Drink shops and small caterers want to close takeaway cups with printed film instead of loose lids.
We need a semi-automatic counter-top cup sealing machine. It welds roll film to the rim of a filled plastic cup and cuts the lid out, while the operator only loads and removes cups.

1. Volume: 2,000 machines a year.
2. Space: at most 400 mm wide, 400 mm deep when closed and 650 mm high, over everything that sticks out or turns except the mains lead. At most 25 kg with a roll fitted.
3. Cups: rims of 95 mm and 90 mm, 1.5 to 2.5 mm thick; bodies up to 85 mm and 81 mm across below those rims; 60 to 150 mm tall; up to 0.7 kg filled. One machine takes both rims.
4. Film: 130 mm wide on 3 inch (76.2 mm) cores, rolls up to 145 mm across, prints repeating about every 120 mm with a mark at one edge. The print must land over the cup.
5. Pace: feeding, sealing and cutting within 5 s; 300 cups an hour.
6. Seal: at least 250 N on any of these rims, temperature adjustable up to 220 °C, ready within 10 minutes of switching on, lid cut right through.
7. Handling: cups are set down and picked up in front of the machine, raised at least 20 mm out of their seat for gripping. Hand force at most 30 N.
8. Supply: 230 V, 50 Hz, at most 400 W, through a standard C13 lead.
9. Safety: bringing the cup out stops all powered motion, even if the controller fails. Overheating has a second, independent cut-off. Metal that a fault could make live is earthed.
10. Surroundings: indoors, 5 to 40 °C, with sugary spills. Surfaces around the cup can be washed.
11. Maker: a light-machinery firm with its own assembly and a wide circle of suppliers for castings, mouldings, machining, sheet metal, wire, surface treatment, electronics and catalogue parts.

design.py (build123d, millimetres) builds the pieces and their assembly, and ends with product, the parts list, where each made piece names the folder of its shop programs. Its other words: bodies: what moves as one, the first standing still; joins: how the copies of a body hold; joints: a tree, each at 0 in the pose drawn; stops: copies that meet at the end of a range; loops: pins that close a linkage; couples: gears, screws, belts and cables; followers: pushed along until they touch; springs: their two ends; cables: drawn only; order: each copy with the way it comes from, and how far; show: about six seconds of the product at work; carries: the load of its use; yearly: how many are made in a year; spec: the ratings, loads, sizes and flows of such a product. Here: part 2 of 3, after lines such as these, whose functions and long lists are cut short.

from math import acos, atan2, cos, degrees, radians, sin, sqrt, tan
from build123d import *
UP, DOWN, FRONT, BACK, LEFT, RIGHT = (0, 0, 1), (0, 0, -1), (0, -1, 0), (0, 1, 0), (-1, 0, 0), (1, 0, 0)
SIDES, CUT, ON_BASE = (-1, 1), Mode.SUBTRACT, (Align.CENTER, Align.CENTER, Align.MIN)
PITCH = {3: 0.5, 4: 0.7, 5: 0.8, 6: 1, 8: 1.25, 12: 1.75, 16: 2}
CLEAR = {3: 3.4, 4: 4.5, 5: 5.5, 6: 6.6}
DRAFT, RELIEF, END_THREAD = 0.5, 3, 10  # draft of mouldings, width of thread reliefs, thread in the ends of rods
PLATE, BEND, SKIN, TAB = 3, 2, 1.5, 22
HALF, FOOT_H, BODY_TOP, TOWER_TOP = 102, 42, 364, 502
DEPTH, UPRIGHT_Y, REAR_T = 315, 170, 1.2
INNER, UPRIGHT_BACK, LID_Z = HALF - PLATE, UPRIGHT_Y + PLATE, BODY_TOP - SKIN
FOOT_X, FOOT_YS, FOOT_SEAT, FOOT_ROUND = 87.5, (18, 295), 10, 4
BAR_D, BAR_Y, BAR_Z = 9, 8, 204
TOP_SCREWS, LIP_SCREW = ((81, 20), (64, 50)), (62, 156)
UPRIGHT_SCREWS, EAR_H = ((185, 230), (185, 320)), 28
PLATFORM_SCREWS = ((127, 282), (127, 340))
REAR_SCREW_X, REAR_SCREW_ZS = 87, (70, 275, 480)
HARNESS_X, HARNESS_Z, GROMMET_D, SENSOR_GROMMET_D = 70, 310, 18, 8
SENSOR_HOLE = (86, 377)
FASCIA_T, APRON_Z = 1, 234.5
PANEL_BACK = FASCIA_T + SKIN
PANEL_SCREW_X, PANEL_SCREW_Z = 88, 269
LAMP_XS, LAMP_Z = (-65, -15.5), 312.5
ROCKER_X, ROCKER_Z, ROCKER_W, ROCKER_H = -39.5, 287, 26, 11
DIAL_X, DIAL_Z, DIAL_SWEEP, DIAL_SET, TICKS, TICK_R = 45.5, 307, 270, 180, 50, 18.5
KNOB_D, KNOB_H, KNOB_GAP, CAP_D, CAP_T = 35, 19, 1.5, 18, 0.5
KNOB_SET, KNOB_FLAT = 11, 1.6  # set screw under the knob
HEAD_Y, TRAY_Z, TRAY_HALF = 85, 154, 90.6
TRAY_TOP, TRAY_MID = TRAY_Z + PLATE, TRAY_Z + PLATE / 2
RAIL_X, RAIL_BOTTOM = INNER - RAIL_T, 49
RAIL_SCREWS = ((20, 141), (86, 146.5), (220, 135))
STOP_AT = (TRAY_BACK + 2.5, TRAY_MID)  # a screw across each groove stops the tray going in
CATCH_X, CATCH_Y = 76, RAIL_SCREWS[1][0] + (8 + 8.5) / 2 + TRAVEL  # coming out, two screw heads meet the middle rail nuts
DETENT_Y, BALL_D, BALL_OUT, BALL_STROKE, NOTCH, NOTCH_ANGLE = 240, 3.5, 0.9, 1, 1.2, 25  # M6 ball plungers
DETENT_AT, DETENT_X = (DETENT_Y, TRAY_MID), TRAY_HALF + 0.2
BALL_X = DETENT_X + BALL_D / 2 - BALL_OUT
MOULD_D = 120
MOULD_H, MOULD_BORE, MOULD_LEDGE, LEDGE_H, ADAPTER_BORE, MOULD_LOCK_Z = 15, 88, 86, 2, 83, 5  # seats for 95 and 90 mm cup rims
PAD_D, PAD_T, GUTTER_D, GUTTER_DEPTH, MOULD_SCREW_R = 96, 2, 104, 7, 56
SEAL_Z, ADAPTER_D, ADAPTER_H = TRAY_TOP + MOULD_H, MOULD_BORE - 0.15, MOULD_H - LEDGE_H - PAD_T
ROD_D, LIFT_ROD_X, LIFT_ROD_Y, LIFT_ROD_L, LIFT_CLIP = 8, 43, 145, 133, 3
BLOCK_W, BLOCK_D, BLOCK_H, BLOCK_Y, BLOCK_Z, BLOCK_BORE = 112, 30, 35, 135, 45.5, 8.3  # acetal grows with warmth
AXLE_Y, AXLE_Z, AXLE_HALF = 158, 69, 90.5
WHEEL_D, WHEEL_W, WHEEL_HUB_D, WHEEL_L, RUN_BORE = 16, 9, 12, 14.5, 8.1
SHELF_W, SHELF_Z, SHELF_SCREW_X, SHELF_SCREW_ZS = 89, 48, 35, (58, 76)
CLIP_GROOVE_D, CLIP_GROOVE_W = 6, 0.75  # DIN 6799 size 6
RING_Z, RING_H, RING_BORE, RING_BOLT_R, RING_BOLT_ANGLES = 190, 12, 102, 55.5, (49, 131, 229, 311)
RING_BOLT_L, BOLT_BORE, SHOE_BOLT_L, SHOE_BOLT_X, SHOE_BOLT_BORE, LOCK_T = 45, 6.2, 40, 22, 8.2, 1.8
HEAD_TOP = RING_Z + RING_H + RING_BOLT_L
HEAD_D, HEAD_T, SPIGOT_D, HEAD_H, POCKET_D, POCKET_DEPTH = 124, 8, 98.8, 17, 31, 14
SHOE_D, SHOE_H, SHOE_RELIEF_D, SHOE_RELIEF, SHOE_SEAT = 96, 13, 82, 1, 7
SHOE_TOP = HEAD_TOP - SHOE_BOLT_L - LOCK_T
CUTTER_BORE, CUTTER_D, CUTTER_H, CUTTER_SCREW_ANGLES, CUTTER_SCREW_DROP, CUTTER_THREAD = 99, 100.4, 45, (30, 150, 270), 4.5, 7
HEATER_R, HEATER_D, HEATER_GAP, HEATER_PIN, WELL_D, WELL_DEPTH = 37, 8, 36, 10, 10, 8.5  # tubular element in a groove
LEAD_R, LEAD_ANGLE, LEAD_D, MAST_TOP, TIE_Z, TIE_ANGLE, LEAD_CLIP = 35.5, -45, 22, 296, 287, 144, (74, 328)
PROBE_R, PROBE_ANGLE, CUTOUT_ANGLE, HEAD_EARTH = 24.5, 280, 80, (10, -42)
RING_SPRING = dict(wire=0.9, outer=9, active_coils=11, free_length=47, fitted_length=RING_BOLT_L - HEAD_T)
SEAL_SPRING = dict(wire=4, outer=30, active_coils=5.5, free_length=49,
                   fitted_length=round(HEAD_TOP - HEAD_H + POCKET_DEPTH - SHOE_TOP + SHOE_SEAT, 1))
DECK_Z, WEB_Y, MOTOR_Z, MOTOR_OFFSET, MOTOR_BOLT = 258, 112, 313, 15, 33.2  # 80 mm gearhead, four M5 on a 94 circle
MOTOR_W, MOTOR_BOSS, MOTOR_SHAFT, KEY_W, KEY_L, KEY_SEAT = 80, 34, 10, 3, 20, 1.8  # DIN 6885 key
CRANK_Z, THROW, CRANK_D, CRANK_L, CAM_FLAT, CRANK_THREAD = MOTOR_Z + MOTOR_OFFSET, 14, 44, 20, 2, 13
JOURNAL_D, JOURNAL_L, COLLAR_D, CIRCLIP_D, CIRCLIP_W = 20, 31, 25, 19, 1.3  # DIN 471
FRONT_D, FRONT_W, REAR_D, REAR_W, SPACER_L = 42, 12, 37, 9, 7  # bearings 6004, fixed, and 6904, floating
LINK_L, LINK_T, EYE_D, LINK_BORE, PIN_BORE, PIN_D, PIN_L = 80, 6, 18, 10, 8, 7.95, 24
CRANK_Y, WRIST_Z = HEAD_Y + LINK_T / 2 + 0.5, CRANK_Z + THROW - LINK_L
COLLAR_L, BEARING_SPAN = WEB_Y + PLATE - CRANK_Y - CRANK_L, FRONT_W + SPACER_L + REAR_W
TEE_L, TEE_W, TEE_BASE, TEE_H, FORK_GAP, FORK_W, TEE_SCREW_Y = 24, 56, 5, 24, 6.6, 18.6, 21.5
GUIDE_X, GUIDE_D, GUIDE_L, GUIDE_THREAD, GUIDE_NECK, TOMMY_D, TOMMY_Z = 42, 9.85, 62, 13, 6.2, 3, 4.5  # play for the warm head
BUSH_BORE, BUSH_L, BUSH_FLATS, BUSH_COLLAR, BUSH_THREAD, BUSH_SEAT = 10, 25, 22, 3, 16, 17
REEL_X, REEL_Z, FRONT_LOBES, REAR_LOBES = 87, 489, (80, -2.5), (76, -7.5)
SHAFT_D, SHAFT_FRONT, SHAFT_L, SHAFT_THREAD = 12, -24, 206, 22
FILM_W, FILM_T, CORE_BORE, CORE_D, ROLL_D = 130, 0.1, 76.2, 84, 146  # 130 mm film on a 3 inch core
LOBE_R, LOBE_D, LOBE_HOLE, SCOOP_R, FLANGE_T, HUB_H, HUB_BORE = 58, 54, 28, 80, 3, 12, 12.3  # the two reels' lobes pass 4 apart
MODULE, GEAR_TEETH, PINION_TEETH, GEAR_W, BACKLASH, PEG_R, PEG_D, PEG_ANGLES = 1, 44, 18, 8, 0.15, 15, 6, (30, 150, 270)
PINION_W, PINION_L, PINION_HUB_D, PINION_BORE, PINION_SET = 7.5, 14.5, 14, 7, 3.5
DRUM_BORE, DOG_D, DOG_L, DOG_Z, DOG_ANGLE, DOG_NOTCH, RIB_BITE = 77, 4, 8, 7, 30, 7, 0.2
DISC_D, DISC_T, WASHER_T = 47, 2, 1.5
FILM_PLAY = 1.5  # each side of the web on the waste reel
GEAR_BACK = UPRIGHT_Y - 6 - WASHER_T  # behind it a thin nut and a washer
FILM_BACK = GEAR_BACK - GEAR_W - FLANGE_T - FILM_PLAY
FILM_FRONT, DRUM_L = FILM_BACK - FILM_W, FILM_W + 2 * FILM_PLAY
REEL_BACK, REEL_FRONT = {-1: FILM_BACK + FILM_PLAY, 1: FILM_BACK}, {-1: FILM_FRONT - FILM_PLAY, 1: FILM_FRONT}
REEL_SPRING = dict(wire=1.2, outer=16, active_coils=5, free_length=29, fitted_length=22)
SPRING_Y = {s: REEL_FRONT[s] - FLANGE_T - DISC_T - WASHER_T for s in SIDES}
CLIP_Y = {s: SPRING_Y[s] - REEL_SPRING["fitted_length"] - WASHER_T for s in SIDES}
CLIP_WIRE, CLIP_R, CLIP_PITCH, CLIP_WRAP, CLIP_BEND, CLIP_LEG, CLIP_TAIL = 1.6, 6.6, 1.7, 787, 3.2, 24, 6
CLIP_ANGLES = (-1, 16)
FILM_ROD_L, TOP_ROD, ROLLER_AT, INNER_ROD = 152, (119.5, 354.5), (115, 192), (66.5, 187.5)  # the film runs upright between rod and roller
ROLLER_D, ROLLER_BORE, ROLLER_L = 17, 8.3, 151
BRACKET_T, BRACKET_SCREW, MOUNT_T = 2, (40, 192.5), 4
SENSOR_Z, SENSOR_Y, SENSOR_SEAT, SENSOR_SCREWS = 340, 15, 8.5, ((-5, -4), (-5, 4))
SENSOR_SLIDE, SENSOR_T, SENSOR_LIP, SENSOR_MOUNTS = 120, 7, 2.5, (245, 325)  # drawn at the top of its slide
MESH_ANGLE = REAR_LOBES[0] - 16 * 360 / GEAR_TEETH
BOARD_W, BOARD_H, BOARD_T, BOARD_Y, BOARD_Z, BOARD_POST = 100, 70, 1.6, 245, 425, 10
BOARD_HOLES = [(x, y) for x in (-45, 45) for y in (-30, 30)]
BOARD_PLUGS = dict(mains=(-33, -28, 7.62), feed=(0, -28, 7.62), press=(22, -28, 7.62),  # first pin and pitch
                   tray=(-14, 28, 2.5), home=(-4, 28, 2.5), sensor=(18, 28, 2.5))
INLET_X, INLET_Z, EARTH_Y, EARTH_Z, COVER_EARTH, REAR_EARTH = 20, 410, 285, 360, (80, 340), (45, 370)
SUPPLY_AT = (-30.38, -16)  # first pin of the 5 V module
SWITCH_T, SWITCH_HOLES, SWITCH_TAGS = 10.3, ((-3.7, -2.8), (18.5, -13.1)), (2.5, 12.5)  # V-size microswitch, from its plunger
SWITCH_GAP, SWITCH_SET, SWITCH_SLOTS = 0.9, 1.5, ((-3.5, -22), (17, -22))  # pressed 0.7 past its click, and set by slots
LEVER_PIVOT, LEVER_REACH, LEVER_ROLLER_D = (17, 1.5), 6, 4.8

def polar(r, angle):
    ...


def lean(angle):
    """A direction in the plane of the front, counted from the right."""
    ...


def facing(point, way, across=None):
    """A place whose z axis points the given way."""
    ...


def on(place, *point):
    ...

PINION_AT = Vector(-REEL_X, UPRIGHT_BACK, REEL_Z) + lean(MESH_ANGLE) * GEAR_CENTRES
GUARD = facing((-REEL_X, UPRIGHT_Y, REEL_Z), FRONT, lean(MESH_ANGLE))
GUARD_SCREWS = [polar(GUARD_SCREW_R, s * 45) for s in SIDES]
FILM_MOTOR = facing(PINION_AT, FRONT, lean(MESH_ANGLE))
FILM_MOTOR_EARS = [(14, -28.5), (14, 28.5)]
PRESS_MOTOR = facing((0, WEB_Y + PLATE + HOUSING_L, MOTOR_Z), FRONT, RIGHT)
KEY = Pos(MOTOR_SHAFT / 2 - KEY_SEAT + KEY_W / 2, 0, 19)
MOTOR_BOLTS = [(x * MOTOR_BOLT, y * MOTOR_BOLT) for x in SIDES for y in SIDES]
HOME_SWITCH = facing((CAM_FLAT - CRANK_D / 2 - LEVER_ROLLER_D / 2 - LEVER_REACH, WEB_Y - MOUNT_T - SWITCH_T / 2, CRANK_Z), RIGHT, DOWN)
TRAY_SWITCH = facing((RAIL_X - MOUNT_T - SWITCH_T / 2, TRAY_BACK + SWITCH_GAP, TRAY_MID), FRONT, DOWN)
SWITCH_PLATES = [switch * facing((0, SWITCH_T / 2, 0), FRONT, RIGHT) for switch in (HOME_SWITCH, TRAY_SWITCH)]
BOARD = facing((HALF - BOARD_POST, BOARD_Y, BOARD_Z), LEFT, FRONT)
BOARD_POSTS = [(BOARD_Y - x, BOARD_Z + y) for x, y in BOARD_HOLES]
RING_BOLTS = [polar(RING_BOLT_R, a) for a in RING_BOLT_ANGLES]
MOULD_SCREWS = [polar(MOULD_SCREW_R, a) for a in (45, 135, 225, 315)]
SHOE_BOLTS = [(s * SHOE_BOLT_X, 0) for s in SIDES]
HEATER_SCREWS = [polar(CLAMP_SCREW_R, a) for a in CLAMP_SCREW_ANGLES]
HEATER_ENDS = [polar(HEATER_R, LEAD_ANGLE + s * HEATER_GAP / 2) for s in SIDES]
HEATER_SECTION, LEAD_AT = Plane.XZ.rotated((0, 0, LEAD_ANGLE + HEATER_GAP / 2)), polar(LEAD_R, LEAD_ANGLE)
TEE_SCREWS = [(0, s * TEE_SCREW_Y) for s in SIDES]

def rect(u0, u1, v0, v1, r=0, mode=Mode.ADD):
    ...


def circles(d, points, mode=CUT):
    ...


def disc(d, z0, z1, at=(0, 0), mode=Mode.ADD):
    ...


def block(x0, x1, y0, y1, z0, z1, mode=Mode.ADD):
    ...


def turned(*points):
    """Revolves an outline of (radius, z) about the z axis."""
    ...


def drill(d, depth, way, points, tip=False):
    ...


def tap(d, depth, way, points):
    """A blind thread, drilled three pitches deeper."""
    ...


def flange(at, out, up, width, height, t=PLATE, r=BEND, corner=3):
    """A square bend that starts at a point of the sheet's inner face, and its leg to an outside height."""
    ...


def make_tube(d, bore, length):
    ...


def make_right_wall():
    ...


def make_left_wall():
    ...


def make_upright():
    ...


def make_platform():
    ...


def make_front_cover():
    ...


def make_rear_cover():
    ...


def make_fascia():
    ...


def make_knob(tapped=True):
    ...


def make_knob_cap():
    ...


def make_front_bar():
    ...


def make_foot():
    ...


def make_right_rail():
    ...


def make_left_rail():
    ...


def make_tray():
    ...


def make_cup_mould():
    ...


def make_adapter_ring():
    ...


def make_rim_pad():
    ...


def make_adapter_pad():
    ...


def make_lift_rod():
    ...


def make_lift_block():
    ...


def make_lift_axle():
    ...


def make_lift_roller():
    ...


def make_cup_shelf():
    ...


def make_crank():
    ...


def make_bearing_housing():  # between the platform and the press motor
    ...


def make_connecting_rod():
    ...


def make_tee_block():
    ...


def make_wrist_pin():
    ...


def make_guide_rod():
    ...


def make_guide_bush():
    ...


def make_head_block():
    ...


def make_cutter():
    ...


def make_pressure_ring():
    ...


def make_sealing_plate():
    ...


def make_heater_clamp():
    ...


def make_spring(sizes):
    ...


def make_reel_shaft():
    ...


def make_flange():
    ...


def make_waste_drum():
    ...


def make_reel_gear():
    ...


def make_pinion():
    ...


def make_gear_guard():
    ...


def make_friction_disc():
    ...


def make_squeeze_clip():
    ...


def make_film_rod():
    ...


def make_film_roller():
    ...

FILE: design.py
def make_rod_bracket():
    (x, z), top = INNER_ROD, 199
    with BuildPart() as p:
        with BuildSketch(Plane.XZ.offset(-UPRIGHT_Y)):
            rect(-x - 8, x + 8, z - 1, top)
            for s in SIDES:
                rect(s * x - 8, s * x + 8, z - 8, top - 2, 2)
                circles(CLEAR[4], [(s * x, z)])
                circles(CLEAR[3], [(s * BRACKET_SCREW[0], BRACKET_SCREW[1])])
        extrude(amount=BRACKET_T)
        flange((0, UPRIGHT_Y - BRACKET_T, top), UP, FRONT, 2 * x + 16, 12, BRACKET_T, corner=2)
    return p.part

def make_sensor_bracket():
    slot_y, low = SENSOR_Y + SENSOR_SCREWS[0][0], SENSOR_Z - SENSOR_SLIDE
    with BuildPart() as p:
        with BuildSketch(Plane.YZ.offset(HALF)):
            rect(SENSOR_Y - 11, SENSOR_Y + 11, low - 10.5, SENSOR_Z + 12, 2)
            with Locations((slot_y, SENSOR_Z - SENSOR_SLIDE / 2)):  # the slot sets the print over the cup
                SlotCenterToCenter(SENSOR_SLIDE + 8, CLEAR[3], rotation=90, mode=CUT)
        extrude(amount=SENSOR_T)
        block(HALF, HALF + SENSOR_T - SENSOR_LIP, slot_y - 2.85, slot_y + 2.85, low - 7.5, SENSOR_Z + 7.5, CUT)  # the nuts slide in it
        tap(3, 4, RIGHT, [(HALF, SENSOR_Y + 5, z) for z in SENSOR_MOUNTS])
    return p.part


def make_switch_plate():
    with BuildPart() as p:
        with BuildSketch():
            rect(-9, 24, -29.5, SWITCH_GAP - 0.5, 2)
            circles(3, SWITCH_HOLES)
            with Locations(*SWITCH_SLOTS):
                SlotCenterToCenter(2 * SWITCH_SET, CLEAR[3], rotation=90, mode=CUT)
        extrude(amount=-MOUNT_T)
    return p.part


def make_relay_board():
    with BuildPart() as p:
        with BuildSketch():
            Rectangle(BOARD_W, BOARD_H)
            circles(3.2, BOARD_HOLES)
        extrude(amount=BOARD_T)
    return p.part


def make_film_web():
    """The film on its way from the roll, round the guides, to the waste core."""
    rounds = [((REEL_X, REEL_Z), -ROLL_D / 2), (TOP_ROD, ROD_D / 2), (ROLLER_AT, ROLLER_D / 2),
              ((-ROLLER_AT[0], ROLLER_AT[1]), ROLLER_D / 2), ((-TOP_ROD[0], TOP_ROD[1]), ROD_D / 2),
              ((-REEL_X, REEL_Z), -CORE_D / 2 - FILM_T)]
    rounds = [(Vector(c), r - FILM_T * (k == 0)) for k, (c, r) in enumerate(rounds)]
    normals = [Vector(polar(1, degrees(atan2((b - a).Y, (b - a).X) + acos((ra - rb) / (b - a).length))))
               for (a, ra), (b, rb) in zip(rounds, rounds[1:])]
    with BuildPart() as p:
        with BuildSketch(Plane.XZ.offset(-FILM_BACK + 0.2)):
            with BuildLine():
                for t in (0, FILM_T):
                    for (a, ra), (b, rb), n in zip(rounds, rounds[1:], normals):
                        Line(a + n * (ra + t), b + n * (rb + t))
                    for (c, r), n, m in zip(rounds[1:], normals, normals[1:]):
                        RadiusArc(c + n * (r + t), c + m * (r + t), r + t)
                for (c, r), n in ((rounds[0], normals[0]), (rounds[-1], normals[-1])):
                    Line(c + n * r, c + n * (r + FILM_T))
            make_face()
        extrude(amount=FILM_W - 0.4)
        disc(MOULD_D + 1, SEAL_Z, RING_Z, (0, HEAD_Y), CUT)  # the last lid's hole, with the film that the ring pulls down
    return p.part


# Bought parts
def make_screw(d, length):
    head, high = {2.9: (5.6, 2.4), 3: (5.6, 2.4), 4: (8, 3.1), 5: (9.5, 3.7)}[d]
    with BuildPart() as p:
        turned((0, -length), (d / 2, -length), (d / 2, 0), (head / 2, 0), (head / 2, 0.45 * high), (0.3 * head, high), (0, high))
        with Locations((0, 0, high)), PolarLocations(0, 2, angular_range=180):
            Box(d, d / 4, high, mode=CUT)
    return p.part


def make_socket_screw(d, length, head, high, shoulder=0, shoulder_d=0):
    with BuildPart() as p:
        disc(head, 0, high)
        disc(d, -shoulder - length, 0)
        if shoulder:
            disc(shoulder_d, -shoulder, 0)
        with BuildSketch(Plane.XY.offset(high)):
            RegularPolygon(0.35 * d, 6, major_radius=False)
        extrude(amount=-high / 2, mode=CUT)
    return p.part


def make_set_screw(d, length):
    with BuildPart() as p:
        disc(d, -length, 0)
        with BuildSketch():
            RegularPolygon(d / 4, 6, major_radius=False)
        extrude(amount=-d / 2, mode=CUT)
    return p.part


def make_stud(d, length):
    with BuildPart() as p:
        disc(d, 0, length)
    return p.part


def make_nut(d, flats, high):
    with BuildPart() as p:
        with BuildSketch():
            RegularPolygon(flats / 2, 6, major_radius=False)
            Circle(d / 2, mode=CUT)
        extrude(amount=high)
    return p.part


def make_e_clip():
    with BuildPart() as p:
        add(make_tube(12, CLIP_GROOVE_D, 0.7))
        block(0, 6, -2.6, 2.6, 0, 0.7, CUT)
    return p.part


def make_grommet(hole):
    r, bore = hole / 2, hole / 3 - 0.5
    with BuildPart() as p:
        turned((bore, -1.5), (r + 1, -1.5), (r + 1, 0), (r, 0), (r, PLATE), (r + 1, PLATE), (r + 1, PLATE + 1.5), (bore, PLATE + 1.5))
    return p.part


def make_motor_shaft(d, length, flat):
    with BuildPart() as p:
        disc(d, -8, length)
        block(flat, d, -d, d, 0.22 * length, length, CUT)
    return p.part

def make_press_motor():
    with BuildPart() as p:
        with BuildSketch():
            RectangleRounded(MOTOR_W, MOTOR_W, 6)
        extrude(amount=-52)
        disc(79, -127, -52)
        disc(MOTOR_BOSS, 0, PLATE, (0, MOTOR_OFFSET))
        block(-20, 20, -15, 15, -145, -127)  # capacitor and terminal box
        for x in (-8, 8):
            block(x - 2.4, x + 2.4, 15, 23, -138.4, -137.6)
        disc(MOTOR_SHAFT + 0.1, -8, PLATE, (0, MOTOR_OFFSET), CUT)
        disc(15.1, -8.1, -2.9, (0, MOTOR_OFFSET), CUT)
        drill(5, 14, DOWN, [(x, y, 0) for x, y in MOTOR_BOLTS])
    return p.part

def make_keyed_shaft():
    with BuildPart() as p:
        disc(MOTOR_SHAFT, -8, 32)
        disc(15, -8, -3)  # its shoulder behind the gearhead's bearing
        with Locations(KEY):
            Box(KEY_W, KEY_W, KEY_L, mode=CUT)
    return p.part


def make_bearing_ring(d, width, outer):
    race = JOURNAL_D + (d - JOURNAL_D) / 3
    return make_tube(d, race + 0.2, width) if outer else make_tube(race - 0.2, JOURNAL_D, width)


def make_circlip():
    with BuildPart() as p:
        add(make_tube(23.5, CIRCLIP_D, 1.2))
        block(-12, 0, -1, 1, 0, 1.2, CUT)
    return p.part


def make_detent():
    with BuildPart() as p:
        disc(6, 0, 14)
        disc(BALL_D + 0.1, 0, 5, mode=CUT)
        block(-0.4, 0.4, -3, 3, 12.5, 14, CUT)
    return p.part


def make_film_motor():
    x = FILM_MOTOR_EARS[0][0]
    with BuildPart() as p:
        with BuildSketch():
            with Locations((x, 0)):
                SlotCenterToCenter(57, 10, rotation=90)
            circles(4.3, FILM_MOTOR_EARS)
        extrude(amount=-2)
        disc(48, -45, 0, (x, 0))
        disc(12, 0, 2)
        for y in (-8, 8):
            block(x - 0.4, x + 0.4, y - 2.4, y + 2.4, -53, -45)
        disc(PINION_BORE + 0.1, -8, 2, mode=CUT)
    return p.part


def make_microswitch(lever=False):
    with BuildPart() as p:
        block(-6.5, 21.3, -SWITCH_T / 2, SWITCH_T / 2, -15.9, 0)
        for x in SWITCH_TAGS:
            block(x - 0.25, x + 0.25, -2.4, 2.4, -23, -15.9)
        if lever:
            block(LEVER_PIVOT[0] - 2.5, LEVER_PIVOT[0] + 2.5, -SWITCH_T / 2, SWITCH_T / 2, 0, 3.5)
            block(LEVER_PIVOT[0] - 2.5, LEVER_PIVOT[0] + 1.3, -2.5, 2.5, 0.2, 3.5, CUT)
        else:
            disc(3.1, -7, 0, mode=CUT)
        drill(3.1, SWITCH_T, BACK, [(x, -SWITCH_T / 2, z) for x, z in SWITCH_HOLES])
    return p.part


def make_plunger():
    with BuildPart() as p:
        disc(3, -6, 0)
        fillet(p.edges().sort_by(Axis.Z)[-1], 1.4)
    return p.part


def make_roller_lever():
    x, z = LEVER_PIVOT
    with BuildPart() as p:
        with BuildSketch(Plane.XZ):
            Polygon((0, LEVER_REACH - 0.3), (x, z - 0.3), (x, z + 0.3), (0, LEVER_REACH + 0.3), align=None)
            circles(LEVER_ROLLER_D, [(0, LEVER_REACH)], Mode.ADD)
            circles(2.4, [LEVER_PIVOT], Mode.ADD)
        extrude(amount=2.4, both=True)
    return p.part


def make_heater():
    with BuildPart() as p:
        with BuildSketch(HEATER_SECTION):
            circles(HEATER_D, [(HEATER_R, -HEATER_D / 2)], Mode.ADD)
        revolve(axis=Axis.Z, revolution_arc=360 - HEATER_GAP)
        for end in HEATER_ENDS:
            disc(WELL_D - 1, 0.2 - WELL_DEPTH, 4, end)
            disc(2.5, 4, HEATER_PIN, end)
    return p.part


def make_thermocouple():
    with BuildPart() as p:
        add(make_tube(8, 4.3, 0.8))
        block(3, 7, -1.5, 1.5, 0, 0.8)
        block(5.5, 12, -1.5, 1.5, 0, 3)
    return p.part


def make_cutout():
    with BuildPart() as p:
        disc(4, -6, 0)
        disc(15.8, 0, 11)
        block(-14, 14, -2.4, 2.4, 8.5, 9.3)
    return p.part


def make_lead_clip():
    with BuildPart() as p:
        with BuildSketch(Plane.XZ):
            rect(-4, 11, 0, 1.5)
            circles(10, [(11, 5.2)], Mode.ADD)
            circles(7.4, [(11, 5.2)])
        extrude(amount=4.5, both=True)
        disc(CLEAR[3], 0, 1.5, mode=CUT)
    return p.part


def make_thermostat():
    with BuildPart() as p:
        block(-21, 21, -17, 17, -33, 0)
        disc(10, 0, 8.5)
        for x, y in ((-12, 0), (0, 0), (12, 0), (-12, 10), (12, 10)):
            block(x - 3.1, x + 3.1, y - 0.4, y + 0.4, -41, -33)
        disc(6.1, -8, 8.5, mode=CUT)
    return p.part


def make_lamp_body():
    with BuildPart() as p:
        turned((0, -22), (4, -22), (4, 0), (5, 0), (5, 1), (4, 2.5), (3, 2.5), (3, 0), (0, 0))
        for x in (-2, 2):
            block(x - 0.25, x + 0.25, -1.4, 1.4, -28, -22)
    return p.part


def make_lens():
    with BuildPart() as p:
        disc(6, 0, 5)
        fillet(p.edges().sort_by(Axis.Z)[-1], 2.4)
    return p.part


def make_rocker_body():
    w, h = ROCKER_W / 2, ROCKER_H / 2
    with BuildPart() as p:
        block(-w - 1.5, w + 1.5, -h - 1.5, h + 1.5, 0, 2)
        block(0.05 - w, w - 0.05, 0.05 - h, h - 0.05, -18, 0)
        with BuildSketch(Plane.XZ):  # snap barbs
            Polygon((-w - 0.5, -PANEL_BACK), (1 - w, -12), (w - 1, -12), (w + 0.5, -PANEL_BACK), align=None)
        extrude(amount=3, both=True)
        for x in (-5, 5):
            block(x - 0.4, x + 0.4, -3.1, 3.1, -26, -18)
        block(-10.5, 10.5, -4.6, 4.6, -7, 2, CUT)
    return p.part


def make_rocker():
    with BuildPart() as p:
        with BuildSketch(Plane.XZ):
            Polygon((-9, -3), (9, -3), (9.5, 2.8), (0, 3.8), (-8.5, 6.8), (-9.5, 2), align=None)
        extrude(amount=4.5, both=True)
    return p.part


def make_inlet():
    with BuildPart() as p:
        with BuildSketch():
            RectangleRounded(44, 36, 6)
            circles(CLEAR[3], [(-18, 0), (18, 0)])
        extrude(amount=3)
        block(-13.5, 13.5, -15.5, 15.5, -20, 0)
        block(-12.2, 12.2, -3, 13.3, -14, 3, CUT)  # IEC 60320 C14 mouth, over the fuse drawer
        for x, y in ((-7, 3), (0, 7), (7, 3)):
            block(x - 1, x + 1, y - 2, y + 2, -28, 0)
    return p.part


def make_sensor():
    with BuildPart() as p:
        block(0, 17.5, -10, 16, -8, 8)
        block(12.8, 15.8, 3, 16, -8, 8, CUT)
        drill(CLEAR[3], SENSOR_SEAT, RIGHT, [(0, y, z) for y, z in SENSOR_SCREWS])
        drill(6, 10, RIGHT, [(SENSOR_SEAT, y, z) for y, z in SENSOR_SCREWS])
    return p.part


def make_power_module():
    with BuildPart() as p:
        block(-7.6, 12.6, -2.3, 31.7, 0, 15)
    return p.part


def make_label():
    with BuildPart() as p:
        with BuildSketch():
            RectangleRounded(146, 19, 2)
        extrude(amount=0.2)
    return p.part


def at_head(z, x=0, y=0):
    return Pos(x, HEAD_Y + y, z)


def at_reel(s, y, way=FRONT, angles=REAR_LOBES):
    return facing((s * REEL_X, y, REEL_Z), way, lean(angles[s > 0]))


def at_walls(points, x=HALF, out=1):
    """Places on the left wall, then on the right one."""
    return [facing((s * x, y, z), (s * out, 0, 0), UP) for s in SIDES for y, z in points]


def at_panel(x, z, y=0):
    return facing((x, y, z), FRONT, RIGHT)


FILM_RODS = [(s * x, UPRIGHT_Y - y, z) for (x, z), y in ((TOP_ROD, 0), (ROLLER_AT, 0), (INNER_ROD, BRACKET_T)) for s in SIDES]
DRUM = at_reel(-1, REEL_BACK[-1]) * Rot(Z=DOG_ANGLE + (FRONT_LOBES[0] - REAR_LOBES[0]) / 2)
CRANK = at_panel(0, CRANK_Z, CRANK_Y + CRANK_L)
JOURNAL = facing((0, WEB_Y + PLATE, CRANK_Z), BACK, RIGHT)
PROBE, CUTOUT = [at_head(SHOE_TOP, *polar(PROBE_R, a)) * Rot(Z=a + 90) for a in (PROBE_ANGLE, CUTOUT_ANGLE)]
CLIP_SEAT = at_panel(*LEAD_CLIP, WEB_Y)
PINION = facing(PINION_AT - (0, PLATE + 0.5 + PINION_L, 0), BACK, lean(MESH_ANGLE + 180 + 180 / PINION_TEETH))
INLET = facing((INLET_X, DEPTH + REAR_T, INLET_Z), BACK, LEFT)
EARTH_SEATS = [facing((INNER, EARTH_Y, EARTH_Z), LEFT), facing((COVER_EARTH[0], PANEL_BACK, COVER_EARTH[1]), BACK),
               facing((REAR_EARTH[0], DEPTH, REAR_EARTH[1]), FRONT)]

if __name__ == "__main__":
    m3x6, m3x8, m4x8, m4x10 = make_screw(3, 6), make_screw(3, 8), make_screw(4, 8), make_screw(4, 10)
    m3_washer, lock_washer, m5_nut = make_tube(7, 3.2, 0.5), make_tube(10, 5.3, 0.6), make_nut(5, 8, 4.7)
    frame_screws, m4_lock, reel_washer = UPRIGHT_SCREWS + PLATFORM_SCREWS, make_tube(8, 4.3, 0.5), make_tube(28, 12.3, WASHER_T)
    switch_seats = [plate * Pos(x, y, SWITCH_T) for plate in SWITCH_PLATES for x, y in SWITCH_HOLES]
    foot, film_rod, reel_flange, e_clip = make_foot(), make_film_rod(), make_flange(), make_e_clip()
    ring_spring, grommet, lamp, lens = make_spring(RING_SPRING), make_grommet(GROMMET_D), make_lamp_body(), make_lens()
    catches = [facing((s * CATCH_X, CATCH_Y, TRAY_Z), DOWN, BACK) for s in SIDES]
    feet = [(s * FOOT_X, y) for s in SIDES for y in FOOT_YS]
    assembly = Compound(children=[
        Location() * make_left_wall(),  # Left wall-1
        Location() * make_right_wall(),  # Right wall-1
        Location() * make_upright(),  # Upright-1
        Location() * make_platform(),  # Platform-1
        Location() * make_front_cover(),  # Front cover-1
        Location() * make_rear_cover(),  # Rear cover-1
        *[place * lock_washer for place in at_walls(frame_screws)],  # Wall washer
        *[place * make_screw(5, 12) for place in at_walls(frame_screws, HALF + 0.6)],  # Wall screw
        *[place * m5_nut for place in at_walls(frame_screws, INNER - PLATE, -1)],  # Wall nut
        *[Pos(s * x, y, BODY_TOP) * m3x6 for s in SIDES for x, y in (*TOP_SCREWS, LIP_SCREW)],  # Top screw
        *[at_panel(s * PANEL_SCREW_X, PANEL_SCREW_Z) * make_tube(6, 3.2, 0.4) for s in SIDES],  # Panel washer
        *[at_panel(s * PANEL_SCREW_X, PANEL_SCREW_Z, -0.4) * m3x6 for s in SIDES],  # Panel screw
        *[facing((s * REAR_SCREW_X, DEPTH + REAR_T, z), BACK) * m3x6 for s in SIDES for z in REAR_SCREW_ZS],  # Rear screw
        facing((-INNER, BAR_Y, BAR_Z), RIGHT) * make_front_bar(),  # Front bar-1
        *[place * m4x10 for place in at_walls([(BAR_Y, BAR_Z)])],  # Bar screw
        *[Pos(x, y) * foot for x, y in feet],  # Foot
        *[facing((x, y, FOOT_H - FOOT_SEAT), DOWN) * make_screw(5, 16) for x, y in feet],  # Foot screw
        *[Pos(x, y, FOOT_H + PLATE) * make_nut(5, 8, 2.5) for x, y in feet],  # Foot nut

        Location() * make_left_rail(),  # Left rail-1
        Location() * make_right_rail(),  # Right rail-1
        *[place * make_screw(5, 30) for place in at_walls(RAIL_SCREWS)],  # Rail screw
        *[place * make_nut(5, 8, 6.2) for place in at_walls(RAIL_SCREWS, RAIL_X, -1)],  # Rail nut
        *[place * m5_nut for place in at_walls([STOP_AT])],  # Stop nut
        *[place * make_screw(5, 25) for place in at_walls([STOP_AT], HALF + 4.7)],  # Stop screw
        *[place * make_detent() for place in at_walls([DETENT_AT], DETENT_X)],  # Detent
        *[place * Sphere(BALL_D / 2) for place in at_walls([DETENT_AT], BALL_X)],  # Detent ball
        *[place * make_nut(6, 10, 3) for place in at_walls([DETENT_AT])],  # Detent nut
        Location() * make_tray(),  # Tray-1
        *[place * m5_nut for place in catches],  # Catch nut
        *[place * Pos(0, 0, 4.7) * make_socket_screw(5, 8, 8.5, 5) for place in catches],  # Catch screw
        at_head(TRAY_TOP) * make_cup_mould(),  # Cup mould-1
        at_head(TRAY_TOP + LEDGE_H) * make_adapter_ring(),  # Adapter ring-1
        at_head(SEAL_Z - PAD_T) * make_rim_pad(),  # Rim pad-1
        at_head(SEAL_Z - PAD_T) * make_adapter_pad(),  # Adapter pad-1
        facing((0, HEAD_Y - ADAPTER_D / 2 - 16, TRAY_TOP + MOULD_LOCK_Z), FRONT) * make_set_screw(4, 16),  # Adapter screw-1
        *[facing((x, HEAD_Y + y, TRAY_Z), DOWN) * m4x10 for x, y in MOULD_SCREWS],  # Mould screw
        *[Pos(s * LIFT_ROD_X, LIFT_ROD_Y, TRAY_Z - LIFT_ROD_L) * make_lift_rod() for s in SIDES],  # Lift rod
        *[Pos(s * LIFT_ROD_X, LIFT_ROD_Y, TRAY_TOP) * m4x10 for s in SIDES],  # Lift rod screw
        *[Pos(s * LIFT_ROD_X, LIFT_ROD_Y, TRAY_Z - LIFT_ROD_L + LIFT_CLIP) * e_clip for s in SIDES],  # Lift rod clip
        Pos(0, BLOCK_Y, BLOCK_Z) * make_lift_block(),  # Lift block-1
        facing((-AXLE_HALF, AXLE_Y, AXLE_Z), RIGHT) * make_lift_axle(),  # Lift axle-1
        *[place * make_lift_roller() for place in at_walls([(AXLE_Y, AXLE_Z)], AXLE_HALF, -1)],  # Lift roller
        *[facing((s * (AXLE_HALF - WHEEL_L - 0.05), AXLE_Y, AXLE_Z), (-s, 0, 0), DOWN) * e_clip for s in SIDES],  # Axle clip
        Location() * make_cup_shelf(),  # Cup shelf-1
        *[at_panel(s * SHELF_SCREW_X, SHELF_SCREW_ZS[0], BLOCK_Y - SKIN) * make_screw(4, 12) for s in SIDES],  # Shelf screw
        TRAY_SWITCH * make_microswitch(),  # Tray switch-1
        TRAY_SWITCH * Pos(0, 0, SWITCH_GAP) * make_plunger(),  # Tray plunger-1
        *[place * make_switch_plate() for place in SWITCH_PLATES],  # Switch plate
        *[place * m3_washer for place in switch_seats],  # Switch washer
        *[place * Pos(0, 0, 0.5) * make_screw(3, 14) for place in switch_seats],  # Switch screw
        *[SWITCH_PLATES[1] * Pos(*slot) * make_screw(2.9, 13) for slot in SWITCH_SLOTS],  # Tray switch screw

        PRESS_MOTOR * make_press_motor(),  # Press motor-1
        PRESS_MOTOR * Pos(0, MOTOR_OFFSET) * make_keyed_shaft(),  # Press motor shaft-1
        PRESS_MOTOR * Pos(0, MOTOR_OFFSET) * KEY * Box(KEY_W, KEY_W, KEY_L),  # Crank key-1
        PRESS_MOTOR * make_bearing_housing(),  # Bearing housing-1
        *[at_panel(x, MOTOR_Z + z, WEB_Y) * lock_washer for x, z in MOTOR_BOLTS],  # Motor washer
        *[at_panel(x, MOTOR_Z + z, WEB_Y - 0.6) * make_socket_screw(5, 50, 8.5, 5) for x, z in MOTOR_BOLTS],  # Motor screw
        CRANK * make_crank(),  # Crank-1
        JOURNAL * make_bearing_ring(FRONT_D, FRONT_W, False),  # Front inner ring-1
        JOURNAL * make_bearing_ring(FRONT_D, FRONT_W, True),  # Front outer ring-1
        JOURNAL * Pos(0, 0, FRONT_W) * make_tube(23, JOURNAL_D + 0.2, SPACER_L),  # Bearing spacer-1
        JOURNAL * Pos(0, 0, FRONT_W + SPACER_L) * make_bearing_ring(REAR_D, REAR_W, False),  # Rear inner ring-1
        JOURNAL * Pos(0, 0, FRONT_W + SPACER_L) * make_bearing_ring(REAR_D, REAR_W, True),  # Rear outer ring-1
        JOURNAL * Pos(0, 0, BEARING_SPAN + 0.05) * make_circlip(),  # Crank circlip-1
        CRANK * Pos(0, THROW, CRANK_L + 8) * make_socket_screw(6, 11, 13, 5.5, 8, PIN_D),  # Crank pin-1
        at_panel(0, WRIST_Z, HEAD_Y + LINK_T / 2) * make_connecting_rod(),  # Connecting rod-1
        *[at_panel(0, WRIST_Z + z, HEAD_Y + LINK_T / 2) * make_tube(LINK_BORE + 0.04, PIN_BORE, LINK_T) for z in (0, LINK_L)],  # Rod bush
        at_head(HEAD_TOP) * make_tee_block(),  # Tee block-1

        *[at_head(HEAD_TOP + TEE_BASE, x, y) * make_socket_screw(5, 16, 8.5, 5) for x, y in TEE_SCREWS],  # Tee screw
        at_panel(0, WRIST_Z, HEAD_Y + PIN_L / 2) * make_wrist_pin(),  # Wrist pin-1
        *[facing((0, HEAD_Y + s * (FORK_W / 2 + 0.05), WRIST_Z), (0, s, 0), DOWN) * e_clip for s in SIDES],  # Wrist clip

        *[at_head(HEAD_TOP, s * GUIDE_X) * make_guide_rod() for s in SIDES],  # Guide rod
        *[at_head(DECK_Z - BUSH_COLLAR, s * GUIDE_X) * make_guide_bush() for s in SIDES],  # Guide bush
        *[at_head(DECK_Z + PLATE, s * GUIDE_X) * make_nut(16, 24, 8) for s in SIDES],  # Bush nut
        HOME_SWITCH * make_microswitch(lever=True),  # Home switch-1
        HOME_SWITCH * make_roller_lever(),  # Home lever-1
        *[SWITCH_PLATES[0] * Pos(*slot) * m3x8 for slot in SWITCH_SLOTS],  # Home switch screw

        at_head(HEAD_TOP - HEAD_H) * make_head_block(),  # Head block-1
        at_head(HEAD_TOP - HEAD_T - CUTTER_H) * make_cutter(),  # Cutter-1
        *[at_head(HEAD_TOP - HEAD_T - CUTTER_SCREW_DROP) * Rot(Z=a) * facing((CUTTER_D / 2, 0, 0), RIGHT) * make_socket_screw(3, 6, 5.5, 3)
          for a in CUTTER_SCREW_ANGLES],  # Cutter screw
        at_head(RING_Z) * make_pressure_ring(),  # Pressure ring-1
        *[at_head(RING_Z + RING_H, x, y) * ring_spring for x, y in RING_BOLTS],  # Ring spring
        *[at_head(HEAD_TOP, x, y) * make_socket_screw(5, 9.5, 10, 4.5, RING_BOLT_L, 6) for x, y in RING_BOLTS],  # Ring bolt
        at_head(SHOE_TOP - SHOE_H) * make_sealing_plate(),  # Sealing plate-1
        at_head(SHOE_TOP - SHOE_SEAT) * make_spring(SEAL_SPRING),  # Sealing spring-1
        *[at_head(HEAD_TOP, x, y) * make_socket_screw(6, 11, 13, 5.5, SHOE_BOLT_L, 8) for x, y in SHOE_BOLTS],  # Plate bolt
        *[at_head(SHOE_TOP, x, y) * make_tube(10.8, 6.5, LOCK_T) for x, y in SHOE_BOLTS],  # Plate bolt washer
        at_head(SHOE_TOP) * make_heater(),  # Heater-1
        at_head(SHOE_TOP) * make_heater_clamp(),  # Heater clamp-1
        *[at_head(SHOE_TOP + PLATE, x, y) * m4_lock for x, y in HEATER_SCREWS],  # Heater washer
        *[at_head(SHOE_TOP + PLATE + 0.5, x, y) * make_screw(4, 12) for x, y in HEATER_SCREWS],  # Heater screw
        PROBE * make_thermocouple(),  # Thermocouple-1
        PROBE * Pos(0, 0, 0.8) * m4_lock,  # Thermocouple washer-1
        PROBE * Pos(0, 0, 1.3) * m4x10,  # Thermocouple screw-1
        CUTOUT * make_cutout(),  # Thermal cut-out-1
        at_head(MAST_TOP, *LEAD_AT) * Cylinder(2.5, 100, align=(Align.CENTER, Align.CENTER, Align.MAX)),  # Lead mast-1
        at_head(SHOE_TOP, *LEAD_AT) * lock_washer,  # Plate earth washer-1
        at_head(SHOE_TOP + 0.6, *LEAD_AT) * m5_nut,  # Plate earth nut-1
        at_head(TIE_Z, *LEAD_AT) * Pos(*polar(2, TIE_ANGLE)) * make_tube(9.6, 9, 4.6),  # Lead tie-1
        CLIP_SEAT * make_lead_clip(),  # Lead clip-1
        CLIP_SEAT * Pos(0, 0, 1.5) * m3x6,  # Lead clip screw-1
        at_head(HEAD_TOP, *HEAD_EARTH) * m4_lock,  # Head earth washer-1
        at_head(HEAD_TOP + 0.5, *HEAD_EARTH) * m4x8,  # Head earth screw-1

        *[facing((s * REEL_X, SHAFT_FRONT, REEL_Z), BACK) * make_reel_shaft() for s in SIDES],  # Reel shaft
        *[facing((s * REEL_X, y, REEL_Z), way, UP) * make_nut(12, 18, 6) for y, way in ((UPRIGHT_Y, FRONT), (UPRIGHT_BACK, BACK)) for s in SIDES],  # Shaft nut
        *[at_reel(s, GEAR_BACK, BACK) * reel_washer for s in SIDES],  # Thrust washer
        at_reel(-1, GEAR_BACK) * make_reel_gear(),  # Reel gear-1
        at_reel(1, GEAR_BACK) * make_tube(24, HUB_BORE, GEAR_W + FILM_PLAY),  # Reel spacer-1
        *[at_reel(s, REEL_BACK[s] + FLANGE_T) * reel_flange for s in SIDES],  # Flange
        *[at_reel(s, REEL_FRONT[s] - FLANGE_T, BACK, FRONT_LOBES) * reel_flange for s in SIDES],  # Flange
        DRUM * make_waste_drum(),  # Waste drum-1
        *[DRUM * facing((CORE_D / 2 - 0.1, 0, z), LEFT) * make_stud(DOG_D, DOG_L) for z in (DOG_Z, DRUM_L - DOG_Z)],  # Drum pin
        at_reel(1, FILM_BACK) * make_tube(CORE_D, CORE_BORE, FILM_W),  # Film core-1
        at_reel(1, FILM_BACK) * make_tube(ROLL_D, CORE_D, FILM_W),  # Film roll-1
        Location() * make_film_web(),  # Film web-1
        *[at_reel(s, REEL_FRONT[s] - FLANGE_T) * make_friction_disc() for s in SIDES],  # Friction disc
        *[at_reel(s, y[s] + WASHER_T) * reel_washer for y in (SPRING_Y, CLIP_Y) for s in SIDES],  # Reel washer
        *[at_reel(s, SPRING_Y[s]) * make_spring(REEL_SPRING) for s in SIDES],  # Reel spring
        *[at_reel(s, CLIP_Y[s] - CLIP_WIRE / 2, angles=CLIP_ANGLES) * make_squeeze_clip() for s in SIDES],  # Squeeze clip
        FILM_MOTOR * make_film_motor(),  # Film motor-1
        facing(PINION_AT, FRONT, PINION.x_axis.direction) * make_motor_shaft(PINION_BORE, 18, 2.5),  # Film motor shaft-1
        *[facing(on(FILM_MOTOR, *ear, -2), BACK) * m3_washer for ear in FILM_MOTOR_EARS],  # Film motor washer
        *[facing(on(FILM_MOTOR, *ear, -2.5), BACK) * m3x6 for ear in FILM_MOTOR_EARS],  # Film motor screw
        PINION * make_pinion(),  # Pinion-1
        PINION * facing((2.5 + 4, 0, PINION_L - PINION_SET), RIGHT) * make_set_screw(3, 4),  # Pinion screw-1
        GUARD * make_gear_guard(),  # Gear guard-1
        *[facing(on(GUARD, x, y, -PLATE), BACK) * make_screw(2.9, 13) for x, y in GUARD_SCREWS],  # Guard screw
        *[facing(point, FRONT) * film_rod for point in FILM_RODS],  # Film rod
        *[facing((x, UPRIGHT_BACK if y == UPRIGHT_Y else UPRIGHT_Y, z), BACK) * make_socket_screw(4, 10, 7, 4)
          for x, y, z in FILM_RODS],  # Rod back screw
        *[at_panel(x, z, y - FILM_ROD_L) * m4x8 for x, y, z in FILM_RODS[:2] + FILM_RODS[4:]],  # Rod end screw
        *[at_panel(x, z, y - 0.5) * make_film_roller() for x, y, z in FILM_RODS[2:4]],  # Film roller
        *[at_panel(x, z, y - FILM_ROD_L) * make_tube(9, 4.3, 0.8) for x, y, z in FILM_RODS[2:4]],  # Roller washer
        *[at_panel(x, z, y - FILM_ROD_L - 0.8) * m4x8 for x, y, z in FILM_RODS[2:4]],  # Roller screw
        Location() * make_rod_bracket(),  # Rod bracket-1
        *[at_panel(s * BRACKET_SCREW[0], BRACKET_SCREW[1], UPRIGHT_Y - BRACKET_T) * m3x6 for s in SIDES],  # Bracket screw
        Location() * make_sensor_bracket(),  # Sensor bracket-1
        *[facing((INNER, SENSOR_Y + 5, z), LEFT) * m3x6 for z in SENSOR_MOUNTS],  # Sensor bracket screw
        Pos(HALF + SENSOR_T, SENSOR_Y, SENSOR_Z) * make_sensor(),  # Mark sensor-1
        *[facing((HALF + SENSOR_T + SENSOR_SEAT, SENSOR_Y + y, SENSOR_Z + z), RIGHT) * make_screw(3, 14) for y, z in SENSOR_SCREWS],  # Sensor screw
        *[facing((HALF + SENSOR_T - SENSOR_LIP, SENSOR_Y + y, SENSOR_Z + z), LEFT, UP) * make_nut(3, 5.5, 2.4) for y, z in SENSOR_SCREWS],  # Sensor nut

        Location() * make_fascia(),  # Fascia-1
        at_panel(0, 253.5, FASCIA_T) * make_label(),  # Warning label-1
        at_panel(LAMP_XS[0], LAMP_Z) * lamp,  # Heating lamp-1
        at_panel(LAMP_XS[0], LAMP_Z) * lens,  # Green lens-1
        at_panel(LAMP_XS[1], LAMP_Z) * lamp,  # Ready lamp-1
        at_panel(LAMP_XS[1], LAMP_Z) * lens,  # Red lens-1
        *[facing((x, PANEL_BACK, LAMP_Z), BACK) * make_nut(8, 13, 4) for x in LAMP_XS],  # Lamp nut
        at_panel(ROCKER_X, ROCKER_Z) * make_rocker_body(),  # Mains switch-1
        at_panel(ROCKER_X, ROCKER_Z) * make_rocker(),  # Rocker-1
        at_panel(DIAL_X, DIAL_Z, PANEL_BACK) * make_thermostat(),  # Thermostat-1
        facing((DIAL_X, PANEL_BACK, DIAL_Z), FRONT, DOWN) * make_motor_shaft(6, PANEL_BACK + KNOB_GAP + KNOB_H - 2.5, KNOB_FLAT),  # Thermostat shaft-1
        at_panel(DIAL_X, DIAL_Z) * make_nut(10, 16, 5),  # Thermostat nut-1
        at_panel(DIAL_X, DIAL_Z, -KNOB_GAP) * make_knob(),  # Knob-1
        at_panel(DIAL_X, DIAL_Z, CAP_T - KNOB_GAP - KNOB_H) * make_knob_cap(),  # Knob cap-1
        facing((DIAL_X, -KNOB_GAP - KNOB_SET, DIAL_Z - KNOB_FLAT - 10), DOWN) * make_set_screw(3, 10),  # Knob screw-1
        BOARD * make_relay_board(),  # Relay board-1
        BOARD * Pos(*SUPPLY_AT, BOARD_T) * make_power_module(),  # Power module-1
        *[facing((HALF, y, z), LEFT) * make_tube(4.2, 3, BOARD_POST) for y, z in BOARD_POSTS],  # Board post
        *[BOARD * Pos(x, y, BOARD_T) * m3x6 for x, y in BOARD_HOLES],  # Board screw
        INLET * make_inlet(),  # Mains inlet-1
        *[INLET * Pos(s * 18, 0, 3) * m3x8 for s in SIDES],  # Inlet screw
        *[facing((INLET_X - s * 18, DEPTH, INLET_Z), FRONT, UP) * make_nut(3, 5.5, 2.4) for s in SIDES],  # Inlet nut
        facing((HALF, EARTH_Y, EARTH_Z), RIGHT) * make_screw(4, 12),  # Earth stud-1
        *[place * Pos(0, 0, -t) * make_stud(4, 12) for place, t in zip(EARTH_SEATS[1:], (SKIN, REAR_T))],  # Cover stud
        *[place * m4_lock for place in EARTH_SEATS],  # Toothed washer
        *[place * Pos(0, 0, 0.5) * make_nut(4, 7, 3.2) for place in EARTH_SEATS],  # Earth nut
        *[facing((s * HARNESS_X, y, HARNESS_Z), BACK) * grommet for y in (WEB_Y, UPRIGHT_Y) for s in SIDES],  # Grommet
        at_head(DECK_Z, *LEAD_AT) * make_grommet(LEAD_D),  # Lead grommet-1
        facing((SENSOR_HOLE[0], UPRIGHT_Y, SENSOR_HOLE[1]), BACK) * make_grommet(SENSOR_GROMMET_D),  # Sensor grommet-1
    ])


def made(name, material, finish, **more):
    return {name: {"folder": name.lower().replace(" ", "_"), "material": material, "finish": finish, **more}}


def bought(what, *names, **more):
    return {name: {"bought": what, **more} for name in names}


def thread(male, d, start, end, pitch=None):
    return {"male": male, "d": d, "pitch": pitch or PITCH[d], "from": start, "to": end}


def each(name, last, first=1):
    return [f"{name}-{k}" for k in range(first, last + 1)]


def one(*names):
    return [f"{name}-1" for name in names]


def put(copies, way=None, travel=30, **more):
    step = {"put": [copies] if isinstance(copies, str) else copies, **more}
    return {**step, "from": way, "travel": travel} if way else step


def side_steps(k, name, out, inward):
    return [put(f"{name} wall-1"), put(each("Foot", 2 * k, 2 * k - 1), DOWN), put(each("Foot screw", 2 * k, 2 * k - 1), DOWN, 50),
            put(each("Foot nut", 2 * k, 2 * k - 1), UP), put(f"{name} rail-1", inward),
            put(each("Rail screw", 3 * k, 3 * k - 2), out, 35), put(each("Rail nut", 3 * k, 3 * k - 2), inward)]


def wall_steps(k, out, inward):
    return [put(each("Wall washer", 4 * k, 4 * k - 3), out), put(each("Wall screw", 4 * k, 4 * k - 3), out),
            put(each("Wall nut", 4 * k - 2, 4 * k - 3), path=[Vector(inward) * 25, Vector(BACK) * 150]),
            put(each("Wall nut", 4 * k, 4 * k - 1), inward, 15)]


def switch_steps(k, name, mover, way):
    return [put(f"Switch plate-{k}", way, 15), put(each(f"{name} switch screw", 2), way, 15), put(one(f"{name} switch", f"{name} {mover}"), way, 30),
            put(each("Switch washer", 2 * k, 2 * k - 1), way, 15), put(each("Switch screw", 2 * k, 2 * k - 1), way, 20)]


def joint(name, kind, on_body, at, axis, **more):
    return {"name": name, "type": kind, "on": on_body, "moves": name, "at": at, "axis": axis, **more}


def wire(colour, *points, d=1.8):
    """A lead through points of the frame; a point that moves has its body's name first."""
    points = [(p[0], Vector(p[1])) if isinstance(tuple(p)[0], str) else ("frame", Vector(p)) for p in points]
    at = [p for _, p in points]
    legs = [(b - a).normalized() / (b - a).length for a, b in zip(at, at[1:])]
    ways = [(a + b).normalized() for a, b in zip(legs[:1] + legs, legs + legs[-1:])]
    return {"d": d, "finish": colour, "through": [[body, p, way] for (body, p), way in zip(points, ways)]}


def tag(place, x, y, z, way=-1):
    """A terminal's tip, and the straight run of its lead."""
    return [on(place, x, y, z), on(place, x, y, z + 12 * way)]


def plug(name, pin):
    x, y, pitch = BOARD_PLUGS[name]
    return [on(BOARD, x + pin * pitch, y, BOARD_T + z) for z in (24, 0)]


def harness(s, lane):
    """From the back to the front through the grommets."""
    x, z = polar(3, 72 * lane)
    return [(s * HARNESS_X + x, y, HARNESS_Z + z) for y in (UPRIGHT_Y + 22, UPRIGHT_Y + 5, WEB_Y - 5, WEB_Y - 22)]

def to_head(lane, *points, body="hot plate"):
    """A glass-sleeved lead: through the clip on the platform, over a loose bow that takes up the stroke, then tied to the mast and down along it."""
    clip = on(CLIP_SEAT, 11, 0, 5.2) + polar(2.2, 72 * lane)
    mast, spread = [on(at_head(0, *LEAD_AT), *polar(3.8, TIE_ANGLE + step * (lane - 2)), 0) for step in (32, 72)]
    bow = [clip + (-2, -8, -20), clip - (0, 0, 6), clip + (0, 0, 6), (clip + mast + (0, 0, clip.Z)) / 2 + (0, 0, 24)]
    down = [mast + (0, 0, z) for z in (MAST_TOP + 28, TIE_Z + 5, TIE_Z)] + [spread + (0, 0, DECK_Z - 4)]
    return [*bow, *[("hot plate", p) for p in down], *[(body, p) for p in points]]


def on_plate(r, angle, z):
    return on(at_head(SHOE_TOP + z), *polar(r, angle), 0)


INLET_L, INLET_E, INLET_N = [tag(INLET, x, y, -28) for x, y in ((-7, 3), (0, 7), (7, 3))]
ROCKER_IN, ROCKER_OUT = [tag(at_panel(ROCKER_X, ROCKER_Z), x, 0, -26) for x in (-5, 5)]
COMMON, COLD, HOT, DIAL_N, DIAL_PROBE = [tag(at_panel(DIAL_X, DIAL_Z, PANEL_BACK), x, y, -41) for x, y in ((12, 0), (-12, 0), (0, 0), (-12, 10), (12, 10))]
GREEN_N, GREEN_L, RED_N, RED_L = [tag(at_panel(x, LAMP_Z), s * 2, 0, -28) for x in LAMP_XS for s in SIDES]

HEATER_N, HEATER_L = [on(at_head(SHOE_TOP + HEATER_PIN), *end, 0) for end in HEATER_ENDS]
CUTOUT_IN, CUTOUT_OUT = [on(CUTOUT, s * 14, 0, 9) for s in SIDES]
WALL_EARTH, PANEL_EARTH, BACK_EARTH = [tag(seat, 0, 0, 12 - t, 1) for seat, t in zip(EARTH_SEATS, (PLATE, SKIN, REAR_T))]
LIVE, NEUTRAL, GROUND, SIGNAL = "brown plastic", "blue plastic", "#9ac42a plastic", "black plastic"
HOT_LIVE, HOT_NEUTRAL, HOT_GROUND = "brown glass fibre", "blue glass fibre", "#9ac42a glass fibre"  # nickel-plated cores for 350 C
BLUE, ORANGE, BLACK, ZINC = "#2fa4ee paint", "#fb7f21 plastic", "black plastic", "zinc steel"
SHEET, FREE_CUTTING, ALUMINIUM, STAINLESS = "steel DC01", "free-cutting steel 11SMnPb30", "aluminium 6061-T6", "stainless steel 304"
SPRING_WIRE, STROKE = "stainless spring steel 301", 2 * THROW

product = {
    "name": "Semi-automatic cup sealer",
    "yearly": 2000,
    "pieces": {
        **made("Left wall", SHEET, BLUE), **made("Right wall", SHEET, BLUE), **made("Upright", "structural steel S355", BLUE),
        **made("Platform", SHEET, BLUE), **made("Front cover", SHEET, BLUE), **made("Rear cover", SHEET, BLUE),
        **made("Fascia", "aluminium 5052-H32", "#cc1016 paint"), **made("Knob", "PC-ABS V0", BLACK),
        **made("Knob cap", "aluminium 5052-H32", "aluminium"), **made("Front bar", FREE_CUTTING, "chrome"),
        **made("Foot", "rubber", "black rubber"), **made("Left rail", "acetal (POM)", BLACK), **made("Right rail", "acetal (POM)", BLACK),
        **made("Tray", STAINLESS, "stainless steel"), **made("Cup shelf", STAINLESS, "stainless steel"),
        **made("Cup mould", ALUMINIUM, "aluminium"), **made("Adapter ring", ALUMINIUM, "aluminium"),
        **made("Rim pad", "silicone", "grey rubber"), **made("Adapter pad", "silicone", "grey rubber"),
        **made("Bearing housing", ALUMINIUM, "aluminium"), **made("Heater clamp", STAINLESS, "stainless steel"),
        **made("Lift rod", "stainless steel 303", "stainless steel"),
        **made("Lift block", "acetal (POM)", BLACK), **made("Lift axle", "stainless steel 303", "stainless steel"),
        **made("Lift roller", "brass C360", "nickel"), **made("Crank", FREE_CUTTING, "blackened steel"),
        **made("Connecting rod", "mild steel S235", ZINC), **made("Tee block", ALUMINIUM, "aluminium"),
        **made("Wrist pin", "bearing steel 100Cr6", "steel"), **made("Guide bush", "phosphor bronze", "bronze"),
        **made("Guide rod", "stainless steel 303", "stainless steel", threads=[thread(True, 8, (0, 0, -GUIDE_THREAD), (0, 0, -RELIEF))]),
        **made("Head block", ALUMINIUM, "aluminium", threads=[thread(False, 8, (s * GUIDE_X, 0, HEAD_H), (s * GUIDE_X, 0, 0)) for s in SIDES]),
        **made("Cutter", "stainless steel 420", "stainless steel"), **made("Pressure ring", ALUMINIUM, "aluminium"),
        **made("Sealing plate", ALUMINIUM, "dark grey paint"), **made("Ring spring", SPRING_WIRE, "stainless steel"),
        **made("Sealing spring", SPRING_WIRE, "stainless steel"), **made("Reel spring", SPRING_WIRE, "stainless steel"),
        **made("Reel shaft", FREE_CUTTING, "nickel"), **made("Flange", "ABS", ORANGE),
        **made("Reel gear", "acetal (POM)", "white plastic"), **made("Pinion", "brass C360", "brass"), **made("Gear guard", "ABS", BLACK),
        **made("Friction disc", "acetal (POM)", BLACK), **made("Squeeze clip", SPRING_WIRE, "stainless steel", flexible=True),
        **made("Film rod", FREE_CUTTING, "nickel"), **made("Film roller", "acetal (POM)", BLACK),
